Subject: a solar racer kit for our shelves

Hello,

We sell small electronics kits to schools, clubs and museum shops. We'd like you to design a solar powered BEAM racer car that a beginner solders together in an evening. It has no battery, no switch and no program. It stands in the sun and gathers energy, dashes across the floor by itself, stops, and starts again. The builder should be able to see every working part.

In full sun it should go from empty to its first dash within a minute, and each dash should cover 3 m on a smooth, dry floor. It runs in open space, so it needn't steer. It will hit skirting boards nose first, and a hit must not put it out of action.

The finished car goes back into its box, so keep it within 75 x 55 x 20 mm, everything included. It should weigh no more than 15 g, because we post a lot of these.

Cars get left on hot windowsills, at up to 50 °C. Even then, a wheel must stay on when a child tugs it with a fingertip, say 3 N.

Our buyers own a soldering iron, side cutters, pliers and a small hammer. They have no jigs, and we don't want them waiting for glue to dry.

We expect to sell 5,000 a year. It is a cheap product, bought on impulse. We are a small firm whose trade is packing kits by hand, so nothing can be pre-assembled here. The tooling money covers a few small tools for thumbnail-sized parts, but not one for a whole car body.

Could you send us a proposal?

Regards

---

## Why it must save up before it moves

A solar module that fits the box, 33 x 24 mm, gives 18 mA in full sun. A small pager motor uses about 20 mA on its own friction, so wired straight to the module it would not turn. The energy has to be stored and let out in one go.

The store is a 0.35 F double-layer capacitor. Charged to 2.6 V it holds 0.5 x 0.35 x 2.6² = 1.2 J, and it takes 0.35 x 2.6 / 0.018 = 51 s to fill. A 0.47 F part would need 68 s and miss the minute. A 0.22 F part fills in 32 s but holds only 0.74 J for the dash.

A 2.0 V trigger with a diode in its ground leg fires at about 2.6 V and switches a 2N4401 transistor. A 6.8 uF timer capacitor keeps the trigger on while the motor drains the store. The trigger may fire as late as 2.8 V, so the store is rated at 3 V. The motor then stalls at 0.20 A, which is a 2N3904's full rating but a third of the 2N4401's. All these parts have leads, so a beginner can solder them and see them.

## One driven wheel, no gears

The motor is a 7 x 16.5 mm coreless type, 3 V and 0.26 A stalled, so 11.5 ohm. With about 0.5 V lost in store and transistor it stalls at (2.6 - 0.47) / 11.5 = 0.185 A. Less 0.02 A for friction, at 1.4 mN m/A, that gives 0.23 mN m.

With the tyre straight on the shaft, the thrust is 0.23 / 5.25 = 0.044 N. The rear wheel carries about half of the 13 g, or 0.06 N. The tyre therefore needs a friction of about 0.7 to hold at the start. A gear pair would raise the thrust, but the floor could not take it, and it would add parts and losses. Direct drive wins.

A motor lying lengthwise would need bevel gears, so it lies crosswise under the tail. Its wheel sits 0.4 mm off the centre line and its body stands out to the left. That moves the centre of mass about 3 mm left, still well inside the three wheels. Three wheels also rest on any floor without suspension.

The clip round the motor reaches 4.0 mm below the axis, so wheels under 8 mm would put it on the floor. At 10.5 mm, 1.2 mm is left.

## The circuit board is the body

A moulded body is beyond the tooling money, and the circuit needs a board anyway. The question is how a board holds an axle.

A flat board would need two brackets soldered on, and the axle would be only as square as a beginner's joints. Instead the board is thin enough to spring. It is made flat, 59.4 x 30.9 mm. The builder pinches it into an arch and slides the axle through a hole in each side tab.

The tabs slope at 60 degrees and are swept by 13, so the rod crosses each one 32.5 degrees off square. Seen along the rod, a 1.8 mm hole then opens only 1.8 cos 32.5° - 0.3 sin 32.5° = 1.36 mm, and the 1.4 mm rod is bitten on two edges. I estimate 12 N on each edge. At a friction of 0.1 that holds 2.4 N a side, against 2.3 N of spread. Both holes are drilled in one board, which sets the axle square without a jig.

The arch also lifts the deck 5.3 mm above the axle, so the 8 mm store can hang beneath it, 2.7 mm off the floor.

Thickness decides whether the board survives. It is 0.3 mm FR4, of which 0.2 is glass laminate. Bent to a 9.85 mm mid-radius, the laminate strains by 0.2 / (2 x 9.85) = 1.0%. I expect peaks of 340 to 430 MPa at the slot roots, against 345 to 550 for FR4. Laminate of 0.3 mm would raise them by half and probably crack. Slots 2 mm wide with round ends part the tabs from the nose, which stays nearly flat and spreads into a 30 mm wing. I expect the wing's tips to droop about 2 mm, still clear of the tyres.

The board is etched, drilled and routed flat. The cutter asks for rounded inside corners, and the smallest is 0.8 mm. Stock boards start at 0.4 mm, so this laminate must be ordered.

## Three wheels from two small moulds

One hub does both jobs. Its 1.6 mm bore runs free on the 1.4 mm steel rod. At the rear, a soft sleeve fills the gap between that bore and the 1 mm shaft, its wall squeezed from 0.4 to 0.3 mm. The hub is moulded in PA6, which runs dry on steel, and is the same either way round. The tyre is moulded natural rubber with a 4.5 mm bore, stretched over the 5.1 mm hub.

Each front wheel runs between the tip of its tab and a domed PP retainer, with 0.4 mm of float. The retainer's 1.3 mm bore is tapped onto the plain rod, so no grooves are cut and the builder sets the float. A relief in the board behind each tab keeps the flank off the tyre.

The rod is drawn stainless wire, cut and pointed in a header. At 45.7 mm it stands 0.9 mm out of each retainer, so one end can rest on the bench while the other retainer is tapped on.

## Holding the motor and the module

A bought fuse clip for 6.35 mm cartridges springs open round the 7 mm can. Its end stops set how far in the motor sits. It puts the shaft 7.6 mm under the deck, so with equal wheels the deck slopes 3.2 degrees nose down.

The module sits on a 10 mm square of 3 mm foam tape, with nothing to dry. Its red and black leads run to pads behind the middle of the deck, with most of their slack folded into the gap. The motor's two leads loop back over the can and enter the board from below. No lead crosses a moving joint.

## Building and mending

The axle goes in first, while a card former limits the pinch. The leaded parts are soldered only after that, so their joints carry none of the spring. Then come the clip, the motor with the rear wheel already on its shaft, the front wheels with their retainers, and last the module. The motor snaps out again once its leads are free. Joints under the module are reached by peeling it off.

## Check against the brief

- **Charge within a minute:** to be tested. At rated values it takes 51 s, or 54 s if the trigger fires at 2.8 V. A store above about 0.385 F would then miss it, so the part must be ordered at no more than 10% over its rating.
- **3 m dash:** missed with the worst parts. I estimate over 6 m with typical ones, but a 2N3904 and a trigger at their weakest would together give hops under 1 m. The transistor is therefore a 2N4401, whose least gain is 100 at 150 mA, not 30 at 100 mA. How far it gets with the weakest trigger is still to be worked out, and the dash to be tested.
- **Size:** met, about 62 x 47 x 18 mm of the 75 x 55 x 20 allowed, measured over the motor's leads.
- **Mass:** met by the sum of the parts, about 13 g against 15.
- **Nose hits:** to be tested. The board's nose strikes first, and laminate this thin bends back. A timer capacitor standing out at its edge would take each hit on its leads, so it lies crosswise on the deck, 5 mm behind that edge. How far a hit bends the nose has still to be tried.
- **3 N tug at 50 °C:** missed by the rear wheel, and to be tested at the front. I estimate that the retainer keeps 4 N. If the rod slips in the tabs, the opposite hub stops it after 0.4 mm. The rear wheel has only its sleeve: I estimate 3.6 N when cool, and perhaps under 3 N when warm. The rear hub must press straight onto the shaft, with a bore to be found by pull tests at 50 °C, which costs a second core pin in the mould.
- **Built in an evening:** to be tested, with about 20 joints to solder.
- **Parts in view:** met, with the store and the diode seen from below.
- **No battery, switch or program:** met, with a capacitor as the store and a trigger to start each dash.
- **Hand tools, no drying glue:** met as drawn, since parts are only slid, soldered, pressed, snapped, tapped or taped on. Pressing the new rear hub on by hand is still to be tried.
- **Packed by hand, nothing pre-assembled:** met, as the builder makes every join between the bought and moulded parts.
- **Small tools only:** met, with three small moulds and two cutting dies, one of them for the card former.
- **Cheap:** not costed. The special laminate, the tools and the bought parts must be priced at 5,000 a year before release.

Weak spots, accepted only where nothing is left to change:

- At the slot roots the highest peak I expect, 430 MPa, passes the weakest FR4, 345, and a tab pinched far past its slope can snap. First boards must be tried for this. The kit therefore has a card former that stops the pinch at 65 degrees, where holes drilled no smaller than 1.8 mm open to at least 1.45 mm and let the rod through. That raises the peak to about 430 x 65 / 60 = 466 MPa, so the laminate must be a grade guaranteed well above that; common FR4 is not and falls short, and whether a maker will guarantee it, and at what price, is still to be asked.
- Friction holds the arch with 2.4 N against 2.3 N. If it slips, the tabs spread against the front hubs and brake them. A margin of 4% on estimates doesn't settle this, so the tabs' slope and holes must be reworked for a surer grip.
- On a dusty floor the rear tyre spins at the start.
- The clip's legs can twist 1.8 degrees in their holes, which would curve the path to a radius of 41.3 / tan 1.8° = 1.3 m. The builder must square the clip by eye before soldering. Such a circle is only 2.6 m across, and a car on it never gets 3 m from its start, so the leg holes must also shrink from 1.7 mm toward the legs' 1.44 mm diagonal.

The model that follows doesn't yet have the pressed rear hub, the guaranteed laminate, the card former, the reworked tabs, the smaller leg holes or the 10% limit on the store, and I will not release it until all are in.

design.py (build123d, millimetres) builds the pieces and their assembly, and ends with product, the parts list, where each made piece names the folder of its shop programs. Its other words: bodies: what moves as one, the first standing still; joins: how the copies of a body hold; joints: a tree, each at 0 in the pose drawn; flexible: thin and springy; rolls: how it runs on the floor; cables: drawn only; order: each copy with the way it comes from, and how far; show: about six seconds of the product at work; along: threaded on before the wire is fixed; in_place: wound, tied or threaded where it sits; yearly: how many are made in a year; spec: the ratings, loads, sizes and flows of such a product; drives: what moves each axis; tolerances: datums, sizes and fits that matter, by piece.

FILE: design.py
"""A three-wheeled BEAM racer whose circuit board is its body."""

import math

from build123d import *


def sin(degrees):
    return math.sin(math.radians(degrees))


def cos(degrees):
    return math.cos(math.radians(degrees))


def tan(degrees):
    return math.tan(math.radians(degrees))


# Places on the chassis are measured from the deck's top face over the front axle: x forward, y to the left, z up.
LEFT, RIGHT = 1, -1

# Wheels and axle
TYRE_D, TYRE_W, TYRE_EDGE = 10.5, 6.3, 0.4
TYRE_STRETCH = 0.6  # on the diameter
HUB_D, HUB_L, HUB_BORE, HUB_LEAD_IN = 5.1, 6.9, 1.6, 0.3
HUB_DRAFT = 0.5  # both ways from the middle
AXLE_D, AXLE_L, AXLE_CHAMFER = 1.4, 45.7, 0.2
AXLE_DROP = 5.3
END_FLOAT = 0.4
RETAINER_D, RETAINER_H, RETAINER_RIM, RETAINER_CROWN, RETAINER_DOME, RETAINER_EDGE = 6.4, 2.2, 0.7, 2, 3.5, 0.6
RETAINER_BORE, RETAINER_LEAD_IN, RETAINER_DRAFT = 1.3, 0.3, 3  # tapped onto the plain rod as far as the wheel's float allows
RETAINER_BORE_LIMITS = [-0.05, 0.04]  # the widest bore still grips the thinnest rod
SLEEVE_D, SLEEVE_BORE, SLEEVE_L = 1.7, 0.9, 4  # wire insulation, its wall squeezed by a quarter between shaft and hub

# Motor: 7 x 16.5 coreless pager motor with a 1 mm shaft
MOTOR_X, MOTOR_DROP, MOTOR_CLOCK = -41.2, 7.6, -30
MOTOR_D, MOTOR_L, CAN_WALL, CAN_FRONT, CAN_EDGE = 7, 16.5, 0.25, 0.4, 0.4
SHAFT_D, SHAFT_OUT, SHAFT_IN = 1, 6, 15.4
NOSE_D, NOSE_L = 2.6, 0.5
STAKES, STAKE_W, STAKE_DEPTH = 3, 0.9, 0.15  # dents in the can's rim, which hold the end cap
TUBE_D, TUBE_L = 2.4, 11.4  # carries magnet and bushes
BUSH_D, BUSH_L, BUSH_PLAY = 1.8, 1.2, 0.03
MAGNET_D, MAGNET_L, MAGNET_FROM = 5, 10, 1.2
WINDING_D, WINDING_BORE, WINDING_FROM, WINDING_TO = 6.1, 5.4, 1, 12.8
PLATE_T, COMMUTATOR_D, COMMUTATOR_L = 0.8, 1.8, 2.2
CAP_FLANGE, CAP_PLUG, CAP_ROOM_D, CAP_ROOM_L = 0.8, 3, 5.2, 2
BRUSH_POST_R, BRUSH_POST_D, BRUSH_L, BRUSH_W, BRUSH_T, BRUSH_AT = 2, 0.5, 2.8, 0.8, 0.1, 14
WHEEL_GAP = 1.6  # motor face to hub

# Motor clip: the size for 6.35 mm (1/4 in) cartridge fuses; its jaws are drawn into the can that springs them open
CLIP_Y, CLIP_L, CLIP_T, CLIP_BASE = 7.4, 6.2, 0.35, 6.6
CLIP_WRAP, CLIP_BITE, CLIP_LIP, CLIP_FLARE, CLIP_CORNER = 33, 0.2, 2, 30, 0.8
CLIP_STOP_W, CLIP_STOP_H = 1.2, 2
CLIP_SLIT_AT, CLIP_SLIT_W, CLIP_SLIT_L = 0.9, 0.35, 4.6  # parts each end stop from its jaw
CLIP_LEG_PITCH, CLIP_LEG_W, CLIP_LEG_OUT = 8.2, 1.4, 0.5

# Chassis board: one piece, made flat. Its outline and holes are measured on the flat board
BOARD_T = 0.3  # 0.2 of glass laminate, which the arch strains by 1%, with its copper and mask; a thicker board would crack at the slots
NOSE_X, NOSE_Y, STEP_R = 15.4, 3.3, 0.8
WING_Y, WING_FRONT, WING_BACK, WING_CORNER, WING_STEP_Y = 15, 9.3, 6.1, 1.1, 12.2
SLOT_X, SLOT_W, NECK_Y = 5.5, 2, 5
TAB_R, TAB_CORNER = 2.7, 1  # the tab's tip is the hub's inner stop
FLANK_Y, HIP_X, SHOULDER_X, SHOULDER_R = 15, -24.4, -6.3, 1.5
RELIEF_X, RELIEF_Y, RELIEF_R = -4.4, 12.6, 2  # keeps the flank, which springs out further than the tab, off the tyre
WAIST_Y, WAIST_FRONT, WAIST_BACK, WAIST_R = 6.5, -34.2, -36.4, 1.5
TAIL_X, TAIL_Y, TAIL_FRONT, TAIL_TIP, TAIL_KNEE_Y = -44, 14.8, -37.7, -39.2, 11.9

# The axle holds the board sprung into an arch, and the board is drawn so. Each flank curves down from a swept line, and ends in a straight tab
BEND_Y, BEND_SWEEP, ARCH_R, TAB_SLOPE = 2, 13, 10, 60
NECK_FROM, NECK_TO = 2.2, 4.3  # along that line: the arch runs out into the flat wing
AXLE_HOLE_D = 1.8  # the tab strives to lie flat, so two edges of its hole bite 0.02 on the rod, with 12 N each against 2.3 N of spread

# Holes of the circuit
LEAD_D, LEAD_BEND, LEAD_OUT = 0.45, 0.7, 0.7
LEAD_HOLE, SPARE_HOLE, CLIP_HOLE = 0.8, 1.0, 1.7
WING_RING, FLANK_RING, NECK_PAD = (8.1, 12.9), (-6.9, 12.6), (1.7, 6.3)
TIMER_X, TIMER_Y, TIMER_PITCH = 8.25, -3.4, 2.6
STORE_X, STORE_PITCH, SOLAR_PITCH = -22, 3.5, 9.4
DIODE_X, DIODE_PITCH = -26.1, 8
MOTOR_HOLES = [(-33.9, 3.6), (-36.7, 3.6)]  # red, blue
SWITCH_HOLES = [(MOTOR_X, -4.2), (-35.9, -4.2), (MOTOR_X, -10)]

# Electronic parts
TO92_X, TO92_Y, TO92_DROP = -12.4, 13.7, 6.4  # middle of the face that the leads leave
TO92_W, TO92_L, TO92_FLAT, TO92_EDGE, TO92_PITCH = 4.5, 4.6, 1.2, 0.3, 1.27  # JEDEC TO-92
TO92_DIMPLE_D, TO92_DIMPLE = 0.9, 0.15
TO92_HOLE_Y, TO92_HOLE_PITCH = 8.3, 2
TO92_STRAIGHT, TO92_RISE, TO92_ROOT = 1.6, 2.2, 1.5  # lead form
TIMER_D, TIMER_L, TIMER_GAP, TIMER_LEAD_PITCH = 4.3, 7, 1.8, 1.5  # lies crosswise, well behind the nose's edge, which takes the hits
STORE_D, STORE_L, STORE_GAP = 8, 13, 1.5
FILM_T, CRIMP_AT, CRIMP_R, CRIMP_DEPTH, CAN_R, FILM_LAP = 0.12, 1.5, 0.6, 0.25, 0.5, 0.75
DIODE_D, DIODE_L, DIODE_EDGE = 1.8, 4, 0.4  # JEDEC DO-35

# Solar module
MODULE_X, MODULE_L, MODULE_W, BACKING_T = -12.8, 33, 24, 1
EPOXY_H, EPOXY_R, EPOXY_TRIM = 1.6, 2.7, 0.3
STRIPS, STRIP_PITCH, STRIP_TAB_L, STRIP_TAB_W = 8, 3.7, 3.3, 0.9
FINGER_W, FINGER_REACH, FINGER_T = 0.16, 11.2, 0.08
MODULE_PAD_IN = 1.6  # supply pads in the rear corners of its back
TAPE_W, TAPE_T, TAPE_R = 10, 3, 0.5

# Solder joints
JOINT_D, JOINT_H = 2.1, 0.7
BLOB_D, BLOB_H = 2.8, 0.9
PILLOW_W, PILLOW_H, PILLOW_D = 3.8, 0.8, 5.6
BEAD_W, BEAD_L = 1.3, 6

SOLAR_WIRE_D, MOTOR_WIRE_D = 1, 0.5
WIRE_BEND = 3  # bend radius, in diameters

# Worked out from the sizes above
TYRE_R = TYRE_D / 2
NEUTRAL_R = ARCH_R - BOARD_T / 2
RAKE = math.degrees(math.atan((MOTOR_DROP - AXLE_DROP) / -MOTOR_X))
CHASSIS = Pos(0, 0, TYRE_R) * Rot(0, RAKE, 0) * Pos(0, 0, AXLE_DROP)
MOTOR_FACE_Y = CLIP_Y - CLIP_L / 2 + CLIP_T
REAR_WHEEL_Y = MOTOR_FACE_Y - WHEEL_GAP - HUB_L / 2
CLIP_HOLES = [(MOTOR_X, CLIP_Y + way * CLIP_LEG_PITCH / 2) for way in (-1, 1)]
EPOXY_BLOCK = 3 * EPOXY_R
TO92_ROWS = (-1, 0, 1)
TO92_HOLES = [(TO92_X + k * TO92_HOLE_PITCH, TO92_HOLE_Y) for k in TO92_ROWS]
TIMER_HOLES = [(TIMER_X - side * TIMER_PITCH / 2, TIMER_Y) for side in (RIGHT, LEFT)]  # plus, minus
STORE_HOLES = [(STORE_X, side * STORE_PITCH / 2) for side in (LEFT, RIGHT)]  # plus, minus
SOLAR_HOLES = [(STORE_X, side * SOLAR_PITCH / 2) for side in (LEFT, RIGHT)]  # plus, minus
DIODE_HOLES = [(DIODE_X, side * DIODE_PITCH / 2) for side in (RIGHT, LEFT)]  # cathode, anode
MODULE_PADS = [(MODULE_X - MODULE_L / 2 + MODULE_PAD_IN, side * (MODULE_W / 2 - MODULE_PAD_IN)) for side in (RIGHT, LEFT)]  # plus, minus


def bend_line(side):
    """On the deck's top face, with x along the line where a flank starts to curve."""
    return Pos(0, side * BEND_Y) * Rot(0, 0, -side * BEND_SWEEP)


def arched(x, y):
    """Where a point of the flat board's top face lies in the arch, with z square to the board. Wing and tail stay flat."""
    side = LEFT if y > 0 else RIGHT
    along, across, _ = (bend_line(LEFT).inverse() * Pos(x, abs(y))).position
    turn = min(max(math.degrees(across / NEUTRAL_R), 0), TAB_SLOPE)
    straight = across - NEUTRAL_R * math.radians(turn)
    return bend_line(side) * Pos(along, 0, -ARCH_R) * Rot(-side * turn, 0, 0) * Pos(0, side * straight, ARCH_R) * Rot(0, 0, side * BEND_SWEEP)


# The axle crosses the middle of each tab at a slant; unrolled, that is the place of its hole
TAB_MIDDLE = Plane(bend_line(LEFT) * Pos(0, 0, -ARCH_R) * Rot(-TAB_SLOPE, 0, 0) * Pos(0, 0, NEUTRAL_R))
AXLE_CROSSING = TAB_MIDDLE.intersect(Axis((0, 0, -AXLE_DROP), (0, 1, 0)))
AXLE_HOLE = tuple((bend_line(LEFT) * Pos(0, NEUTRAL_R * math.radians(TAB_SLOPE)) * Pos(TAB_MIDDLE.to_local_coords(AXLE_CROSSING))).position)[:2]
AXLE_SLANT = math.degrees(math.acos(sin(TAB_SLOPE) * cos(BEND_SWEEP)))
TAB_TIP_Y = AXLE_CROSSING.Y + TAB_R * sin(AXLE_SLANT) + BOARD_T / 2 * cos(AXLE_SLANT)
FRONT_WHEEL_Y = TAB_TIP_Y + END_FLOAT / 2 + HUB_L / 2
RETAINER_Y = TAB_TIP_Y + END_FLOAT + HUB_L

# The TO-92 leads fan out from the body, and rise through their holes
TO92_ENTRY = (arched(TO92_X, TO92_HOLE_Y) * Pos(0, 0, -BOARD_T / 2)).position
TO92_REACH = TO92_Y - TO92_ENTRY.Y
TO92_FAN = math.degrees(math.asin((TO92_HOLE_PITCH - TO92_PITCH) / TO92_REACH))

ON_BASE = (Align.CENTER, Align.CENTER, Align.MIN)
UNDER_TOP = (Align.CENTER, Align.CENTER, Align.MAX)


def both_sides(points):
    return [(x, side * y) for side in (LEFT, RIGHT) for x, y in points]


def vertices_at(shape, points):
    return [v for v in shape.vertices() if any(math.dist((v.X, v.Y), p) < 1e-3 for p in points)]


# ---------------------------------------------------------------- chassis board


def board_outline():
    """The flat board."""
    step, relief, shoulder = (WING_BACK, WING_STEP_Y), (RELIEF_X, RELIEF_Y), (SHOULDER_X, FLANK_Y)
    waist = [(WAIST_FRONT, WAIST_Y), (WAIST_BACK, WAIST_Y), (TAIL_FRONT, WAIST_Y + WAIST_BACK - TAIL_FRONT)]
    slot_front, slot_back = (SLOT_X, NECK_Y + SLOT_W / 2), (SLOT_X - SLOT_W, NECK_Y + SLOT_W / 2)
    corner, tip = (SLOT_X - SLOT_W, AXLE_HOLE[1] + TAB_R), (AXLE_HOLE[0], AXLE_HOLE[1] + TAB_R)
    reach = Vector(relief) - Vector(AXLE_HOLE)
    heel = Vector(AXLE_HOLE) + reach.normalized().rotate(Axis.Z, -math.degrees(math.acos(TAB_R / reach.length))) * TAB_R
    with BuildSketch() as outline:
        with BuildLine():
            Polyline((NOSE_X, 0), (NOSE_X, NOSE_Y), (WING_FRONT, WING_Y), (WING_BACK + WING_CORNER, WING_Y), (WING_BACK, WING_Y - WING_CORNER),
                     step, (SLOT_X, WING_STEP_Y - WING_BACK + SLOT_X), slot_front)
            ThreePointArc(slot_front, (SLOT_X - SLOT_W / 2, NECK_Y), slot_back)
            Polyline(slot_back, corner, tip)
            TangentArc(tip, heel, tangent=(-1, 0))
            Polyline(heel, relief, shoulder, (HIP_X, FLANK_Y), *waist, (TAIL_FRONT, TAIL_KNEE_Y), (TAIL_TIP, TAIL_Y), (TAIL_X, TAIL_Y), (TAIL_X, 0))
            mirror(about=Plane.XZ)
        make_face()
        for points, radius in (([step], STEP_R), ([corner], TAB_CORNER), ([relief], RELIEF_R), ([shoulder], SHOULDER_R), (waist, WAIST_R)):
            fillet(vertices_at(outline, both_sides(points)), radius)
    return outline.sketch


def flat_flank():
    """What curves of the flat board's left side: from the bend line outward, between the waist and the slot."""
    with BuildSketch() as beyond:
        with Locations(bend_line(LEFT) * Pos(NECK_TO, 0)):
            Rectangle(NOSE_X - TAIL_X, 2 * FLANK_Y, align=(Align.MAX, Align.MIN))
        add(board_outline(), mode=Mode.INTERSECT)
    return beyond.faces().sort_by(SortBy.AREA)[-1]


def seen_from_above(point):
    """A point of the flat flank, as the arch draws it inward."""
    share = min(max((NECK_TO - (bend_line(LEFT).inverse() * Pos(point)).position.X) / (NECK_TO - NECK_FROM), 0), 1)
    shift = arched(point.X, point.Y).position - point
    return point + Vector(shift.X, shift.Y) * share**2 * (3 - 2 * share)


def flank_skin():
    """The top face of the left flank, looking down: the arch, the tab, and the blend through the neck, trimmed to the outline."""
    knee = Vector(0, ARCH_R * tan(TAB_SLOPE / 2))
    foot = Vector(0, ARCH_R * sin(TAB_SLOPE), ARCH_R * (cos(TAB_SLOPE) - 1))
    with BuildLine() as section:
        arch = TangentArc((0, 0, 0), foot, tangent=(0, 1, 0))
        Line(foot, foot + (arch % 1) * 2 * TAB_R)
    faces = [Face.extrude(Pos(NECK_FROM, 0) * edge, (TAIL_X, 0, 0)) for edge in section.edges()]
    poles = [[(NECK_FROM + (NECK_TO - NECK_FROM) * k / 3, p.Y, p.Z if k < 2 else 0) for p in (Vector(), knee, foot)] for k in range(4)]
    faces.append(Face.make_bezier_surface(poles, [[1, cos(TAB_SLOPE / 2), 1]] * 4))
    with BuildSketch() as plan:
        with BuildLine():
            for edge in flat_flank().edges():
                Spline([seen_from_above(edge @ (k / 8)) for k in range(9)])
        make_face()
    room = extrude(plan.sketch, 2 * ARCH_R, both=True)
    return Shell([face for whole in faces for face in (bend_line(LEFT) * whole & room).faces()])


def make_chassis_board():
    """As it stands sprung on the axle; off the axle it lies flat."""
    top, flank, skin = Pos(0, 0, BOARD_T), flat_flank(), flank_skin()
    drills = {
        LEAD_HOLE: [*TIMER_HOLES, *STORE_HOLES, *DIODE_HOLES, *MOTOR_HOLES, *both_sides(TO92_HOLES)],
        SPARE_HOLE: [*SOLAR_HOLES, *SWITCH_HOLES, *both_sides([WING_RING, FLANK_RING])],
        CLIP_HOLE: CLIP_HOLES,
        AXLE_HOLE_D: both_sides([AXLE_HOLE]),
    }
    with BuildPart() as board:
        with BuildSketch():
            add(board_outline())
            add([flank, flank.mirror(Plane.XZ)], mode=Mode.SUBTRACT)
        extrude(amount=BOARD_T)
        side = Solid.thicken(top * skin, BOARD_T)
        add([side, side.mirror(Plane.XZ)])
        for d, holes in drills.items():
            with Locations(*[top * (arched(*at) if flank.is_inside((at[0], abs(at[1]))) else Pos(at)) for at in holes]):
                Hole(d / 2, depth=2 * BOARD_T)
    return board.part


# ---------------------------------------------------------------- running gear


def make_axle():
    with BuildPart() as axle:
        Cylinder(AXLE_D / 2, AXLE_L)
        chamfer(axle.edges().filter_by(GeomType.CIRCLE), AXLE_CHAMFER)
    return axle.part


def make_hub():
    """The same either way round; it runs on the axle, or grips the drive sleeve."""
    end, end_r = HUB_L / 2, HUB_D / 2 - HUB_L / 2 * tan(HUB_DRAFT)
    with BuildPart() as hub:
        with BuildSketch(Plane.XZ) as section:
            Polygon((HUB_BORE / 2, -end), (end_r, -end), (HUB_D / 2, 0), (end_r, end), (HUB_BORE / 2, end), align=None)
            chamfer([v for v in section.vertices() if abs(v.Y) > end / 2], HUB_LEAD_IN)
        revolve(axis=Axis.Z)
    return hub.part


def make_tyre():
    with BuildPart() as tyre:
        Cylinder(TYRE_R, TYRE_W)
        fillet(tyre.edges().filter_by(GeomType.CIRCLE), TYRE_EDGE)
        Hole((HUB_D - TYRE_STRETCH) / 2)
    return tyre.part


def make_retainer():
    bore, rim = (RETAINER_BORE / 2, 0), (RETAINER_D / 2 - RETAINER_RIM * tan(RETAINER_DRAFT), RETAINER_RIM)
    crown = (RETAINER_CROWN / 2, RETAINER_H)
    with BuildPart() as retainer:
        with BuildSketch(Plane.XZ) as section:
            with BuildLine():
                Polyline(crown, (RETAINER_BORE / 2, RETAINER_H), bore, (RETAINER_D / 2, 0), rim)
                RadiusArc(crown, rim, RETAINER_DOME)
            make_face()
            fillet(vertices_at(section, [rim]), RETAINER_EDGE)
            chamfer(vertices_at(section, [bore]), RETAINER_LEAD_IN)
        revolve(axis=Axis.Z)
    return retainer.part


def make_drive_sleeve():
    with BuildPart() as sleeve:
        Cylinder(SLEEVE_D / 2, SLEEVE_L, align=ON_BASE)
        Hole(SLEEVE_BORE / 2)
    return sleeve.part


# ---------------------------------------------------------------- motor: its front face at z = 0, the shaft along +z


def make_motor_can():
    with BuildPart() as can:
        Cylinder(MOTOR_D / 2, MOTOR_L, align=UNDER_TOP)
        fillet(can.edges().sort_by(Axis.Z)[-1], CAN_EDGE)
        with Locations((0, 0, -CAN_FRONT)):
            Cylinder(MOTOR_D / 2 - CAN_WALL, MOTOR_L, align=UNDER_TOP, mode=Mode.SUBTRACT)
        Cylinder(TUBE_D / 2, TUBE_L, align=UNDER_TOP)
        Cylinder(NOSE_D / 2, NOSE_L, align=ON_BASE)
        Hole(BUSH_D / 2)
        with Locations((0, 0, -MOTOR_L)):
            with PolarLocations(MOTOR_D / 2, STAKES):
                Box(2 * STAKE_DEPTH, STAKE_W, 2 * STAKE_W, mode=Mode.SUBTRACT)
    return can.part


def ring(outer, bore, top, length):
    with BuildPart() as part:
        with BuildSketch(Plane.XY.offset(top)):
            Circle(outer / 2)
            Circle(bore / 2, mode=Mode.SUBTRACT)
        extrude(amount=-length)
    return part.part


def make_motor_bush():
    return ring(BUSH_D, SHAFT_D + BUSH_PLAY, 0, BUSH_L)


def make_motor_magnet():
    return ring(MAGNET_D, TUBE_D, -MAGNET_FROM, MAGNET_L)


def make_motor_winding():
    return ring(WINDING_D, WINDING_BORE, -WINDING_FROM, WINDING_TO - WINDING_FROM)


def make_motor_commutator():
    with BuildPart() as commutator:
        with Locations((0, 0, -WINDING_TO)):
            Cylinder(WINDING_BORE / 2, PLATE_T, align=ON_BASE)
            Cylinder(COMMUTATOR_D / 2, COMMUTATOR_L, align=UNDER_TOP)
        Hole(SHAFT_D / 2, depth=MOTOR_L)
    return commutator.part


def make_motor_shaft():
    with BuildPart() as shaft:
        with Locations((0, 0, SHAFT_OUT)):
            Cylinder(SHAFT_D / 2, SHAFT_OUT + SHAFT_IN, align=UNDER_TOP)
        chamfer(shaft.edges().filter_by(GeomType.CIRCLE), SHAFT_D / 8)
    return shaft.part


def make_motor_end_cap():
    with BuildPart() as cap:
        with Locations((0, 0, -MOTOR_L)):
            Cylinder(MOTOR_D / 2, CAP_FLANGE, align=UNDER_TOP)
            Cylinder(MOTOR_D / 2 - CAN_WALL, CAP_PLUG, align=ON_BASE)
        fillet(cap.edges().sort_by(Axis.Z)[0], CAN_WALL)
        with Locations((0, 0, CAP_PLUG - MOTOR_L)):
            Hole(CAP_ROOM_D / 2, depth=CAP_ROOM_L)
            with PolarLocations(BRUSH_POST_R, 2):
                Hole(BRUSH_POST_D / 2, depth=CAP_PLUG + CAP_FLANGE)
    return cap.part


def make_motor_brush():
    """A post through the end cap, which takes the lead, and a leaf that lies on the commutator."""
    lean = math.degrees(math.asin((COMMUTATOR_D + BRUSH_T) / 2 / BRUSH_POST_R))
    with BuildPart() as brush:
        with Locations(Pos(BRUSH_POST_R, 0, -BRUSH_AT) * Rot(0, 0, 180 - lean)):
            Cylinder(BRUSH_POST_D / 2, MOTOR_L + CAP_FLANGE - BRUSH_AT, align=UNDER_TOP)
            Box(BRUSH_L, BRUSH_T, BRUSH_W, align=(Align.MIN, Align.CENTER, Align.MAX))
    return brush.part


def make_motor_clip():
    """About the motor's axis, which lies along y; the base is up, and the end stops are at -y."""
    top, cradle = MOTOR_DROP - BOARD_T, MOTOR_D / 2 - CLIP_BITE + CLIP_T / 2
    crease = Vector(cradle * cos(CLIP_WRAP), cradle * sin(CLIP_WRAP))
    mouth = Vector(crease.X, -crease.Y)
    lip = mouth + Vector(sin(CLIP_FLARE), -cos(CLIP_FLARE)) * CLIP_LIP
    with BuildPart() as clip:
        with BuildSketch(Plane.XZ):
            with BuildLine():
                FilletPolyline((0, top - CLIP_T / 2), (CLIP_BASE / 2, top - CLIP_T / 2), crease, radius=2 * CLIP_T)
                ThreePointArc(crease, (cradle, 0), mouth)
                Line(mouth, lip)
                mirror(about=Plane.YZ)
                offset(amount=CLIP_T / 2)
            make_face()
        extrude(amount=CLIP_L / 2, both=True)
        with BuildSketch(Plane.YZ):
            with Locations(*[(way * CLIP_L / 2, lip.Y - CLIP_T / 2) for way in (-1, 1)]):
                RegularPolygon(CLIP_CORNER + CLIP_T, 4)
        extrude(amount=MOTOR_D, both=True, mode=Mode.SUBTRACT)
        with Locations(*[(way * (cradle - CLIP_STOP_W / 2), (CLIP_T - CLIP_L) / 2, 0) for way in (-1, 1)]):
            Box(CLIP_STOP_W, CLIP_T, CLIP_STOP_H)
        with BuildSketch(Plane.YZ):
            with Locations((CLIP_SLIT_AT - CLIP_L / 2, 0)):
                SlotOverall(CLIP_SLIT_L, CLIP_SLIT_W, rotation=90)
        extrude(amount=MOTOR_D, both=True, mode=Mode.SUBTRACT)
        with BuildSketch(Plane.YZ):
            with Locations((0, top - CLIP_T)):
                RectangleRounded(CLIP_LEG_PITCH + CLIP_T, 4 * CLIP_L, 1.2 * CLIP_T, align=(Align.CENTER, Align.MIN))
            with Locations((0, top)):
                Rectangle(CLIP_LEG_PITCH - CLIP_T, 4 * CLIP_L, align=(Align.CENTER, Align.MIN), mode=Mode.SUBTRACT)
            split(bisect_by=Plane.XZ.offset(-top - BOARD_T - CLIP_LEG_OUT))
        extrude(amount=CLIP_LEG_W / 2, both=True)
    return clip.part


# ---------------------------------------------------------------- electronic parts


def lead(*points):
    with BuildPart() as wire:
        with BuildLine() as path:
            FilletPolyline(*points, radius=LEAD_BEND)
        with BuildSketch(Plane(points[0], z_dir=Vector(points[1]) - Vector(points[0]))):
            Circle(LEAD_D / 2)
        sweep(path=path.wire())
    return wire.part


TO92_LEADS = [Pos(k * TO92_PITCH, 0, 0) * Rot(0, 0, -k * TO92_FAN) for k in TO92_ROWS]


def make_to92():
    """Flat face up, the leads leave toward +y."""
    with BuildPart() as body:
        with BuildSketch(Plane.XZ) as section:
            Circle(TO92_W / 2)
            Rectangle(TO92_W, TO92_W, align=(Align.CENTER, Align.MIN))
            split(bisect_by=Plane.XZ.offset(-TO92_FLAT))
            chamfer(section.vertices().group_by(Axis.Y)[-1], TO92_EDGE)
        extrude(amount=TO92_L)
        with BuildSketch(Plane.XZ.offset(TO92_L)):
            with Locations((TO92_PITCH, 0)):
                Circle(TO92_DIMPLE_D / 2)
        extrude(amount=-TO92_DIMPLE, mode=Mode.SUBTRACT)
        with Locations(*[place * Rot(90, 0, 0) for place in TO92_LEADS]):
            Cylinder(LEAD_D / 2, 2 * TO92_ROOT, mode=Mode.SUBTRACT)
    return body.part


def make_to92_lead():
    entry = TO92_DROP + TO92_ENTRY.Z
    return lead((0, -TO92_ROOT, 0), (0, TO92_STRAIGHT, 0), (0, TO92_REACH, entry - TO92_RISE), (0, TO92_REACH, entry + LEAD_OUT))


def capacitor_body(d, length, inset):
    """Along z from the bung, with the bead that holds the bung."""
    r, top = d / 2 - inset, length - inset
    with BuildPart() as body:
        with BuildSketch(Plane.XZ) as section:
            Polygon((0, inset), (r, inset), (r, top), (0, top), align=None)
            fillet(section.vertices().group_by(Axis.X)[-1], CAN_R - inset)
            with Locations((d / 2 + CRIMP_R - CRIMP_DEPTH, CRIMP_AT)):
                Circle(CRIMP_R + inset, mode=Mode.SUBTRACT)
        revolve(axis=Axis.Z)
    return body.part


def capacitor_can(d, length, pitch):
    with BuildPart() as can:
        add(capacitor_body(d, length, FILM_T))
        with GridLocations(0, pitch, 1, 2):
            Hole(LEAD_D / 2, depth=CRIMP_AT)
    return can.part


def capacitor_sleeve(d, length):
    with BuildPart() as sleeve:
        add(capacitor_body(d, length, 0))
        add(capacitor_body(d, length, FILM_T), mode=Mode.SUBTRACT)
        Hole(d / 2 - FILM_LAP)
    return sleeve.part


TIMER_PLACE = Pos(TIMER_X, TIMER_Y + TIMER_GAP, TIMER_D / 2) * Rot(0, 0, 90) * Rot(0, 90, 0)
STORE_PLACE = Pos(STORE_X + STORE_GAP, 0, -BOARD_T - STORE_D / 2) * Rot(0, 90, 0)


def make_timer_capacitor():
    return capacitor_can(TIMER_D, TIMER_L, TIMER_LEAD_PITCH)


def make_timer_capacitor_sleeve():
    return capacitor_sleeve(TIMER_D, TIMER_L)


def timer_lead(side):
    """From the bung over the deck, and down into its hole."""
    inside, outside = [(TIMER_PLACE * Pos(0, side * TIMER_LEAD_PITCH / 2, z)).position for z in (CRIMP_AT, -LEAD_BEND)]
    x = TIMER_X - side * TIMER_PITCH / 2
    return lead(inside, outside, (x, TIMER_Y, TIMER_D / 2), (x, TIMER_Y, -BOARD_T - LEAD_OUT))


def make_timer_plus_lead():
    return timer_lead(RIGHT)


def make_timer_minus_lead():
    return timer_lead(LEFT)


def make_storage_capacitor():
    return capacitor_can(STORE_D, STORE_L, STORE_PITCH)


def make_storage_capacitor_sleeve():
    return capacitor_sleeve(STORE_D, STORE_L)


def make_storage_lead():
    low = -BOARD_T - STORE_D / 2
    return lead((STORE_GAP + CRIMP_AT, 0, low), (0, 0, low), (0, 0, LEAD_OUT))


def make_diode():
    with BuildPart() as glass:
        Cylinder(DIODE_D / 2, DIODE_L)
        fillet(glass.edges().filter_by(GeomType.CIRCLE), DIODE_EDGE)
        with Locations((0, 0, -DIODE_L / 2), (0, 0, DIODE_L / 2)):
            Cylinder(LEAD_D / 2, DIODE_L / 2, mode=Mode.SUBTRACT)
    return glass.part


def make_diode_lead():
    low = -BOARD_T - DIODE_D / 2
    return lead((0, DIODE_L / 4, low), (0, DIODE_PITCH / 2, low), (0, DIODE_PITCH / 2, LEAD_OUT))


# ---------------------------------------------------------------- solar module: its back at z = 0


def make_solar_backing():
    with BuildPart() as backing:
        Box(MODULE_L, MODULE_W, BACKING_T, align=ON_BASE)
    return backing.part


def make_solar_cell():
    with BuildPart() as cell:
        with Locations((0, 0, BACKING_T + EPOXY_H)):
            Box(MODULE_L + 2 * EPOXY_TRIM, MODULE_W + 2 * EPOXY_TRIM, EPOXY_BLOCK, align=UNDER_TOP)
        fillet(cell.edges(), EPOXY_R)
        with Locations((0, 0, BACKING_T)):
            Box(MODULE_L, MODULE_W, 2 * EPOXY_H, align=ON_BASE, mode=Mode.INTERSECT)
    return cell.part


def make_solar_contact():
    # The two silver fingers of one strip and the tab that joins them, drawn on the epoxy's face
    with BuildPart() as contact:
        with BuildSketch(Plane.YZ):
            with Locations((0, BACKING_T + EPOXY_H - EPOXY_BLOCK / 2)):
                RectangleRounded(MODULE_W + 2 * (EPOXY_TRIM + FINGER_T), EPOXY_BLOCK + 2 * FINGER_T, EPOXY_R + FINGER_T)
                RectangleRounded(MODULE_W + 2 * EPOXY_TRIM, EPOXY_BLOCK, EPOXY_R, mode=Mode.SUBTRACT)
        extrude(amount=STRIP_PITCH / 2, both=True)
        with BuildSketch():
            with GridLocations(STRIP_PITCH / 2, 0, 2, 1):
                Rectangle(FINGER_W, 2 * FINGER_REACH)
            with Locations((0, STRIP_TAB_W / 2 - FINGER_REACH)):
                Rectangle(STRIP_TAB_L, STRIP_TAB_W)
        extrude(amount=BACKING_T + 2 * EPOXY_H, mode=Mode.INTERSECT)
    return contact.part


def make_tape():
    with BuildPart() as tape:
        with BuildSketch():
            RectangleRounded(TAPE_W, TAPE_W, TAPE_R)
        extrude(amount=TAPE_T)
    return tape.part


# ---------------------------------------------------------------- solder as it lies on the pads


def dome(d, height):
    with BuildPart() as part:
        with BuildSketch(Plane.XZ):
            with BuildLine():
                Polyline((0, height), (0, 0), (d / 2, 0))
                TangentArc((0, height), (d / 2, 0), tangent=(1, 0))
            make_face()
        revolve(axis=Axis.Z)
    return part.part


def make_lead_solder():
    with BuildPart() as joint:
        add(dome(JOINT_D, JOINT_H))
        Hole(MOTOR_WIRE_D / 2)
    return joint.part


def make_wire_solder():
    return dome(BLOB_D, BLOB_H)


def make_clip_solder():
    with BuildPart() as joint:
        add(dome(PILLOW_D, PILLOW_H))
        Box(PILLOW_W, PILLOW_W, 2 * PILLOW_H, align=ON_BASE, mode=Mode.INTERSECT)
        Box(CLIP_LEG_W, CLIP_T, CLIP_LEG_OUT, align=ON_BASE, mode=Mode.SUBTRACT)
    return joint.part


def make_long_solder():
    """The joint of a TO-92 lead, which follows its long pad over the arch."""
    radius = ARCH_R / cos(BEND_SWEEP) ** 2
    sweep_angle = math.degrees(BEAD_L / radius)
    lean = arched(TO92_X, TO92_HOLE_Y).inverse() * Pos(TO92_ENTRY)
    with BuildPart() as bead:
        with BuildSketch(Plane(Pos(0, 0, -radius) * Rot(90 - sweep_angle / 2, 0, 0))):
            with Locations((0, radius)):
                Circle(BEAD_W / 2)
        revolve(axis=Axis((0, 0, -radius), (1, 0, 0)), revolution_arc=sweep_angle)
        fillet([face.edges()[0] for face in bead.faces().filter_by(GeomType.PLANE)], 0.45 * BEAD_W)
        with Locations((0, 0, -radius)):
            Cylinder(radius, 2 * BEAD_W, rotation=(0, 90, 0), mode=Mode.SUBTRACT)
        with Locations(lean):
            Hole(MOTOR_WIRE_D / 2)
    return bead.part


def make_pad_solder():
    return dome(JOINT_D, JOINT_H)

# ---------------------------------------------------------------- places

ACROSS = Rot(90, 0, 0)  # turns a piece's z to the car's right
MOTOR = CHASSIS * Pos(MOTOR_X, MOTOR_FACE_Y, -MOTOR_DROP) * ACROSS * Rot(0, 0, MOTOR_CLOCK)
REAR_WHEEL = CHASSIS * Pos(MOTOR_X, REAR_WHEEL_Y, -MOTOR_DROP) * ACROSS
FRONT_WHEELS = [Pos(0, side * FRONT_WHEEL_Y, TYRE_R) * ACROSS for side in (LEFT, RIGHT)]
TRANSISTOR = CHASSIS * Pos(TO92_X, -TO92_Y, -TO92_DROP)
TRIGGER = CHASSIS * Pos(TO92_X, TO92_Y, -TO92_DROP) * Rot(0, 0, 180)
MODULE = CHASSIS * Pos(MODULE_X, 0, TAPE_T)

if __name__ == "__main__":
    hub, tyre, retainer = make_hub(), make_tyre(), make_retainer()
    bush, brush, to92, to92_lead = make_motor_bush(), make_motor_brush(), make_to92(), make_to92_lead()
    storage_lead, diode_lead, solar_contact = make_storage_lead(), make_diode_lead(), make_solar_contact()
    lead_solder, wire_solder, clip_solder = make_lead_solder(), make_wire_solder(), make_clip_solder()
    long_solder, pad_solder = make_long_solder(), make_pad_solder()
    assembly = Compound(children=[
        CHASSIS * Pos(0, 0, -BOARD_T) * make_chassis_board(),  # Chassis board-1
        Pos(0, 0, TYRE_R) * ACROSS * make_axle(),  # Axle-1
        *[place * hub for place in (*FRONT_WHEELS, REAR_WHEEL)],  # Hub
        *[place * tyre for place in (*FRONT_WHEELS, REAR_WHEEL)],  # Tyre
        *[Pos(0, side * RETAINER_Y, TYRE_R) * Rot(-side * 90, 0, 0) * retainer for side in (LEFT, RIGHT)],  # Retainer
        MOTOR * Pos(0, 0, WHEEL_GAP + HUB_LEAD_IN) * make_drive_sleeve(),  # Drive sleeve-1
        CHASSIS * Pos(MOTOR_X, CLIP_Y, -MOTOR_DROP) * make_motor_clip(),  # Motor clip-1
        MOTOR * make_motor_can(),  # Motor can-1
        *[MOTOR * Pos(0, 0, top) * bush for top in (NOSE_L, BUSH_L - TUBE_L)],  # Motor bush
        MOTOR * make_motor_magnet(),  # Motor magnet-1
        MOTOR * make_motor_end_cap(),  # Motor end cap-1
        *[MOTOR * Rot(0, 0, turn) * brush for turn in (0, 180)],  # Motor brush
        MOTOR * make_motor_shaft(),  # Motor shaft-1
        MOTOR * make_motor_commutator(),  # Motor commutator-1
        MOTOR * make_motor_winding(),  # Motor winding-1
        TRANSISTOR * to92,  # Transistor-1
        *[TRANSISTOR * place * to92_lead for place in TO92_LEADS],  # Transistor lead
        TRIGGER * to92,  # Trigger-1
        *[TRIGGER * place * to92_lead for place in TO92_LEADS],  # Trigger lead
        CHASSIS * TIMER_PLACE * make_timer_capacitor(),  # Timer capacitor-1
        CHASSIS * TIMER_PLACE * make_timer_capacitor_sleeve(),  # Timer capacitor sleeve-1
        CHASSIS * make_timer_plus_lead(),  # Timer plus lead-1
        CHASSIS * make_timer_minus_lead(),  # Timer minus lead-1
        CHASSIS * STORE_PLACE * make_storage_capacitor(),  # Storage capacitor-1
        CHASSIS * STORE_PLACE * make_storage_capacitor_sleeve(),  # Storage capacitor sleeve-1
        *[CHASSIS * Pos(x, y, 0) * storage_lead for x, y in STORE_HOLES],  # Storage lead
        CHASSIS * Pos(DIODE_X, 0, -BOARD_T - DIODE_D / 2) * ACROSS * make_diode(),  # Diode-1
        *[CHASSIS * Pos(DIODE_X, 0, 0) * Rot(0, 0, turn) * diode_lead for turn in (180, 0)],  # Diode lead
        CHASSIS * Pos(MODULE_X, 0, 0) * make_tape(),  # Tape-1
        MODULE * make_solar_backing(),  # Solar backing-1
        MODULE * make_solar_cell(),  # Solar cell-1
        *[MODULE * place * solar_contact for place in GridLocations(STRIP_PITCH, 0, STRIPS, 1)],  # Solar contact
        *[CHASSIS * Pos(x, y, 0) * lead_solder for x, y in STORE_HOLES + DIODE_HOLES + TIMER_HOLES + MOTOR_HOLES],  # Lead solder
        *[CHASSIS * Pos(x, y, 0) * wire_solder for x, y in SOLAR_HOLES],  # Wire solder
        *[CHASSIS * Pos(x, y, TAPE_T) * Rot(180, 0, 0) * wire_solder for x, y in MODULE_PADS],  # Wire solder
        *[CHASSIS * Pos(x, y, 0) * clip_solder for x, y in CLIP_HOLES],  # Clip solder
        *[CHASSIS * arched(x, y) * Rot(0, 0, 0 if y > 0 else 180) * long_solder for x, y in both_sides(TO92_HOLES)],  # Long solder
        *[CHASSIS * arched(x, y) * pad_solder for x, y in both_sides([NECK_PAD])],  # Pad solder
    ])


def point(place, *at):
    return list((place * Pos(*at)).position)


def copies(piece, *numbers):
    return [f"{piece}-{n}" for n in numbers]


def wire(d, colour, corners):
    """A lead on the chassis: straight runs, and at each corner the start, middle and end of an arc."""
    corners, radius = [Vector(point(CHASSIS, *corner)) for corner in corners], WIRE_BEND * d
    ways = [(b - a).normalized() for a, b in zip(corners, corners[1:])]
    spots = [(corners[0], ways[0])]
    for corner, before, after in zip(corners[1:], ways, ways[1:]):
        half = before.get_angle(after) / 2
        middle = corner + (after - before).normalized() * radius * (1 / cos(half) - 1)
        spots += [(corner - before * radius * tan(half), before), (middle, (before + after).normalized()), (corner + after * radius * tan(half), after)]
    spots.append((corners[-1], ways[-1]))
    return {"d": d, "finish": f"{colour} plastic", "through": [["chassis", list(at), list(way)] for at, way in spots]}


def out_of_motor(way):
    """From the front or the rear brush post, straight out of the end cap."""
    x, z = MOTOR_X + way * BRUSH_POST_R * cos(MOTOR_CLOCK), way * BRUSH_POST_R * sin(MOTOR_CLOCK) - MOTOR_DROP
    y = MOTOR_FACE_Y + MOTOR_L + CAP_FLANGE
    return [(x, y, z), (x, y + (WIRE_BEND + 1) * MOTOR_WIRE_D, z)]


def at_blob(pad, heading, z):
    return pad[0] + BLOB_D / 3 * cos(heading), pad[1] + BLOB_D / 3 * sin(heading), z


# The solar leads' slack lies round the tape and loops out on the right; the motor's leads come back over the can
UNDER_MODULE, ON_DECK = TAPE_T - SOLAR_WIRE_D / 2, SOLAR_WIRE_D / 2
SOLAR_RED_WAY = [at_blob(MODULE_PADS[0], -40, UNDER_MODULE), (-24, -12.4, 1.4), (-12.8, -12.4, 2), (-12.8, -6, 2.4), (-19.9, -6.5, 2.4), (-19.7, 1.5, 1), at_blob(SOLAR_HOLES[0], -50, ON_DECK)]
SOLAR_BLACK_WAY = [at_blob(MODULE_PADS[1], 0, UNDER_MODULE), (-18, 9.6, 1.7), (-10, 8.2, 1.8), (-4.5, 5, 1.3), (-5, -9, 0.8), (-10.3, -14.5, -0.6), (-14.5, -9.5, 1.2), at_blob(SOLAR_HOLES[1], -40, ON_DECK)]
MOTOR_RED_WAY = [*out_of_motor(1), (-37.6, 23.5, -6.1), (-39, 19.5, -2.7), (-41.1, 17.3, -3.1), (-38.7, 12.7, -3.6), (-36.1, 9.6, -4.1), (*MOTOR_HOLES[0], -3.9), (*MOTOR_HOLES[0], 0)]
MOTOR_BLUE_WAY = [*out_of_motor(-1), (-44.3, 23.5, -3.8), (-42.6, 18.1, -2.1), (-39.2, 13.9, -1.7), (-33.1, 9.9, -1.7), (*MOTOR_HOLES[1], -3.9), (*MOTOR_HOLES[1], 0)]

MOTOR_NAME = "coreless DC pager motor 7 x 16.5, 3 V, 0.26 A stalled"
MODULE_NAME = "solar module SCC2433, 24 x 33, 4.5 V 18 mA"
STORE_NAME = "double-layer capacitor 0.35 F 3 V, 8 x 13 radial"
TIMER_NAME = "electrolytic capacitor 6.8 uF 35 V, radial"
TRANSISTOR_NAME = "NPN transistor 2N4401, TO-92"
TRIGGER_NAME = "voltage trigger 1381C, 2.0 V, TO-92"
DIODE_NAME = "signal diode 1N4148, DO-35"
SOLDER = {"material": "tin", "finish": "tin"}

STATOR = ["Motor can-1", *copies("Motor bush", 1, 2), "Motor magnet-1", "Motor end cap-1", *copies("Motor brush", 1, 2)]
ROTOR = ["Motor shaft-1", "Motor commutator-1", "Motor winding-1"]
BELOW, ABOVE = point(Rot(0, RAKE, 0), 0, 0, -1), point(Rot(0, RAKE, 0), 0, 0, 1)
FLANK_JOINTS = copies("Long solder", *range(1, 7)) + copies("Pad solder", 1, 2)
SOLDERED_LEADS = [*copies("Storage lead", 1, 2), *copies("Diode lead", 1, 2), "Timer plus lead-1", "Timer minus lead-1"]

product = {
    "name": "Solar BEAM racer robot car",
    "yearly": 5000,
    "pieces": {
        "Chassis board": {"folder": "chassis_board", "material": "FR4", "finish": "#17171a plastic", "flexible": True},
        "Axle": {"folder": "axle", "material": "stainless steel 304", "finish": "stainless steel"},
        "Hub": {"folder": "hub", "material": "PA6", "finish": "#c4c7cc plastic"},
        "Tyre": {"folder": "tyre", "material": "rubber NR", "finish": "black rubber"},
        "Retainer": {"folder": "retainer", "material": "PP", "finish": "black plastic"},
        "Drive sleeve": {"folder": "drive_sleeve", "material": "TPE", "finish": "grey plastic"},
        "Tape": {"folder": "tape", "material": "foam", "finish": "#2a2a2c plastic"},
        "Motor clip": {"bought": "fuse clip for 6.35 mm cartridges, with end stops and two legs", "material": "phosphor bronze", "finish": "tin", "flexible": True, "grams": 0.7},
        "Motor can": {"bought": MOTOR_NAME, "material": "steel", "finish": "nickel", "grams": 1.0},
        "Motor bush": {"bought": MOTOR_NAME, "material": "sintered bronze", "finish": "bronze", "grams": 0.02},
        "Motor magnet": {"bought": MOTOR_NAME, "material": "NdFeB", "finish": "blackened steel", "grams": 1.1},
        "Motor end cap": {"bought": MOTOR_NAME, "material": "PA6", "finish": "#e8e4d8 plastic", "grams": 0.1},
        "Motor brush": {"bought": MOTOR_NAME, "material": "phosphor bronze", "finish": "brass", "grams": 0.007},
        "Motor shaft": {"bought": MOTOR_NAME, "material": "stainless steel 420", "finish": "stainless steel", "grams": 0.13},
        "Motor commutator": {"bought": MOTOR_NAME, "material": "copper", "finish": "brass", "grams": 0.06},
        "Motor winding": {"bought": MOTOR_NAME, "material": "copper", "finish": "copper", "grams": 0.45},
        "Transistor": {"bought": TRANSISTOR_NAME, "material": "epoxy", "finish": "#2b2c2f plastic", "grams": 0.14},
        "Transistor lead": {"bought": TRANSISTOR_NAME, "material": "copper", "finish": "tin", "grams": 0.02},
        "Trigger": {"bought": TRIGGER_NAME, "material": "epoxy", "finish": "#2b2c2f plastic", "grams": 0.14},
        "Trigger lead": {"bought": TRIGGER_NAME, "material": "copper", "finish": "tin", "grams": 0.02},
        "Timer capacitor": {"bought": TIMER_NAME, "material": "aluminium", "finish": "aluminium", "grams": 0.17},
        "Timer capacitor sleeve": {"bought": TIMER_NAME, "material": "PET", "finish": "#3a2026 plastic", "grams": 0.02},
        "Timer plus lead": {"bought": TIMER_NAME, "material": "copper", "finish": "tin", "grams": 0.01},
        "Timer minus lead": {"bought": TIMER_NAME, "material": "copper", "finish": "tin", "grams": 0.01},
        "Storage capacitor": {"bought": STORE_NAME, "material": "aluminium", "finish": "aluminium", "grams": 1.2},
        "Storage capacitor sleeve": {"bought": STORE_NAME, "material": "PET", "finish": "#1b2a55 plastic", "grams": 0.06},
        "Storage lead": {"bought": STORE_NAME, "material": "copper", "finish": "tin", "grams": 0.01},
        "Diode": {"bought": DIODE_NAME, "material": "glass", "finish": "#c8551e plastic", "grams": 0.04},
        "Diode lead": {"bought": DIODE_NAME, "material": "copper", "finish": "tin", "grams": 0.006},
        "Solar backing": {"bought": MODULE_NAME, "material": "FR4", "finish": "#151a18 plastic", "grams": 1.45},
        "Solar cell": {"bought": MODULE_NAME, "material": "epoxy", "finish": "#0b0c14 plastic", "grams": 1.6},
        "Solar contact": {"bought": MODULE_NAME, "material": "silver", "finish": "#dcdcd6 paint", "grams": 0.004},  # printed silver and tinned ribbon under the epoxy
        "Lead solder": {"bought": "solder wire Sn99Cu1, joint on a lead", **SOLDER, "grams": 0.01},
        "Wire solder": {"bought": "solder wire Sn99Cu1, joint on a wire's end", **SOLDER, "grams": 0.02},
        "Clip solder": {"bought": "solder wire Sn99Cu1, joint on a clip's leg", **SOLDER, "grams": 0.06},
        "Long solder": {"bought": "solder wire Sn99Cu1, long joint on a TO-92 lead", **SOLDER, "grams": 0.025},
        "Pad solder": {"bought": "solder wire Sn99Cu1, dab on a spare pad", **SOLDER, "grams": 0.01},
    },
    "tolerances": {"Retainer": {"features": [{"at": [0, 0, RETAINER_H / 2], "d": RETAINER_BORE, "size": RETAINER_BORE_LIMITS}]}},
    "bodies": {
        "chassis": [],
        "left wheel": ["Hub-1", "Tyre-1"],
        "right wheel": ["Hub-2", "Tyre-2"],
        "rear wheel": ["Hub-3", "Tyre-3", "Drive sleeve-1", *ROTOR],
    },
    "joins": [
        # No screw draws this clamp: the spring of the whole arch cocks both holes on the rod
        ["Axle-1", "Chassis board-1", "clamp"],
        *[[cap, "Axle-1", "press"] for cap in copies("Retainer", 1, 2)],
        *[[f"Tyre-{n}", f"Hub-{n}", "press"] for n in (1, 2, 3)],  # stretched on, and drawn unstretched
        ["Drive sleeve-1", "Motor shaft-1", "press"],
        ["Hub-3", "Drive sleeve-1", "press"],
        ["Motor can-1", "Motor clip-1", "snap"],
        ["Motor clip-1", "Chassis board-1", "solder"],
        *[[joint, other, "solder"] for joint in copies("Clip solder", 1, 2) for other in ("Chassis board-1", "Motor clip-1")],
        *[[joint, leg, "solder"] for joint, leg in zip(copies("Lead solder", *range(1, 7)), SOLDERED_LEADS)],
        *[[joint, "Chassis board-1", "solder"] for joint in copies("Lead solder", *range(1, 9)) + copies("Wire solder", 1, 2) + FLANK_JOINTS],
        *[[joint, leg, "solder"] for joint, leg in zip(FLANK_JOINTS, copies("Trigger lead", 3, 2, 1) + copies("Transistor lead", 1, 2, 3))],
        *[[joint, "Solar backing-1", "solder"] for joint in copies("Wire solder", 3, 4)],
        # The glue is the tape's own adhesive
        ["Tape-1", "Chassis board-1", "glue"],
        ["Solar backing-1", "Tape-1", "glue"],
    ],
    "joints": [
        {"name": "rear wheel", "type": "hinge", "on": "chassis", "moves": "rear wheel", "at": point(REAR_WHEEL, 0, 0, 0), "axis": [0, 1, 0]},
        {"name": "left wheel", "type": "hinge", "on": "chassis", "moves": "left wheel", "at": point(FRONT_WHEELS[0], 0, 0, 0), "axis": [0, 1, 0]},
        {"name": "right wheel", "type": "hinge", "on": "chassis", "moves": "right wheel", "at": point(FRONT_WHEELS[1], 0, 0, 0), "axis": [0, 1, 0]},
    ],
    # Direct drive, at the firing voltage of 2.6 V: 0.185 A stalled, less 0.02 A for friction, at 1.4 mN m/A; 15,000 rpm free. The torques are estimates
    "drives": [{"joint": "rear wheel", "by": ["Motor can-1", "Motor shaft-1"], "rated": 0.0001, "peak": 0.00023, "speed": 90000, "brake": False}],
    "rolls": {"along": [1, 0, 0], "wheels": [["rear wheel", "Tyre-3"], ["left wheel", "Tyre-1"], ["right wheel", "Tyre-2"]], "driven_by": "rear wheel"},
    # One rail, 0 to 2.6 V: the solar module (4.5 V open, 18 mA) charges the 0.35 F store in 51 s, through the red and black leads.
    # Motor (0.185 A stalled, through store and transistor): red lead from the rail, blue lead to the collector of the 2N4401 (0.6 A), whose emitter is on minus.
    # Trigger: on the rail, its ground through the diode; it drives the base from 2.6 V (2.8 at most) until the timer capacitor falls to 2.0 V.
    # There is no brake, encoder, switch or stop button.
    "cables": [
        wire(SOLAR_WIRE_D, "#d0283c", SOLAR_RED_WAY),
        wire(SOLAR_WIRE_D, "black", SOLAR_BLACK_WAY),
        wire(MOTOR_WIRE_D, "#e0402c", MOTOR_RED_WAY),
        wire(MOTOR_WIRE_D, "#28468c", MOTOR_BLUE_WAY),
    ],
    "order": [
        {"put": ["Chassis board-1"]},
        # The flat board is pinched into its arch as the rod goes through. The leaded parts are soldered after that, so their joints carry none of its spring
        {"put": ["Axle-1"], "from": [0, -1, 0], "travel": 45},
        {"put": ["Storage capacitor-1", "Storage capacitor sleeve-1", *copies("Storage lead", 1, 2)], "from": BELOW, "travel": 15},
        {"put": ["Diode-1", *copies("Diode lead", 1, 2)], "from": BELOW, "travel": 15},
        {"put": ["Transistor-1", *copies("Transistor lead", 1, 2, 3)], "from": BELOW, "travel": 15},
        {"put": ["Trigger-1", *copies("Trigger lead", 1, 2, 3)], "from": BELOW, "travel": 15},
        {"put": ["Timer capacitor-1", "Timer capacitor sleeve-1", "Timer plus lead-1", "Timer minus lead-1"], "from": ABOVE, "travel": 10},
        {"put": copies("Lead solder", *range(1, 7)) + FLANK_JOINTS, "in_place": "poured"},
        {"put": ["Motor clip-1"], "from": BELOW, "travel": 15},
        {"put": copies("Clip solder", 1, 2), "in_place": "poured"},
        *[{"group": name, "steps": [{"put": [f"Hub-{n}"]}, {"put": [f"Tyre-{n}"], "from": [0, -1, 0], "travel": 10}]} for n, name in enumerate(("left wheel", "right wheel", "rear wheel"), 1)],
        {"group": "drive", "steps": [
            {"put": STATOR + ROTOR},
            {"put": ["Drive sleeve-1"], "from": [0, -1, 0], "travel": 8},
            {"put": ["@rear wheel"], "from": [0, -1, 0], "travel": 10},
        ]},
        {"put": ["@drive"], "from": BELOW, "travel": 15},
        {"put": copies("Lead solder", 7, 8), "in_place": "poured"},
        # Each retainer is tapped on with the rod's other end on the bench
        {"put": ["@left wheel"], "from": [0, 1, 0], "travel": 15},
        {"put": ["Retainer-1"], "from": [0, 1, 0], "travel": 6},
        {"put": ["@right wheel"], "from": [0, -1, 0], "travel": 15},
        {"put": ["Retainer-2"], "from": [0, -1, 0], "travel": 6},
        {"group": "module", "steps": [
            {"put": ["Solar backing-1", "Solar cell-1", *copies("Solar contact", *range(1, STRIPS + 1))]},
            {"put": copies("Wire solder", 3, 4), "in_place": "poured"},
        ]},
        {"put": copies("Wire solder", 1, 2), "in_place": "poured"},
        {"put": ["Tape-1"], "from": ABOVE, "travel": 8},
        {"put": ["@module"], "from": ABOVE, "travel": 12},
    ],
    "show": [
        {"move": {"rear wheel": 0}, "seconds": 0.8},
        {"move": {"rear wheel": 900}, "seconds": 2},
        {"move": {"rear wheel": 900}, "seconds": 1},
        {"move": {"rear wheel": 1800}, "seconds": 2},
    ],
    "spec": {"grams": 13, "size": [62.2, AXLE_L, 18], "volts": 2.6, "watts": 0.6},
}
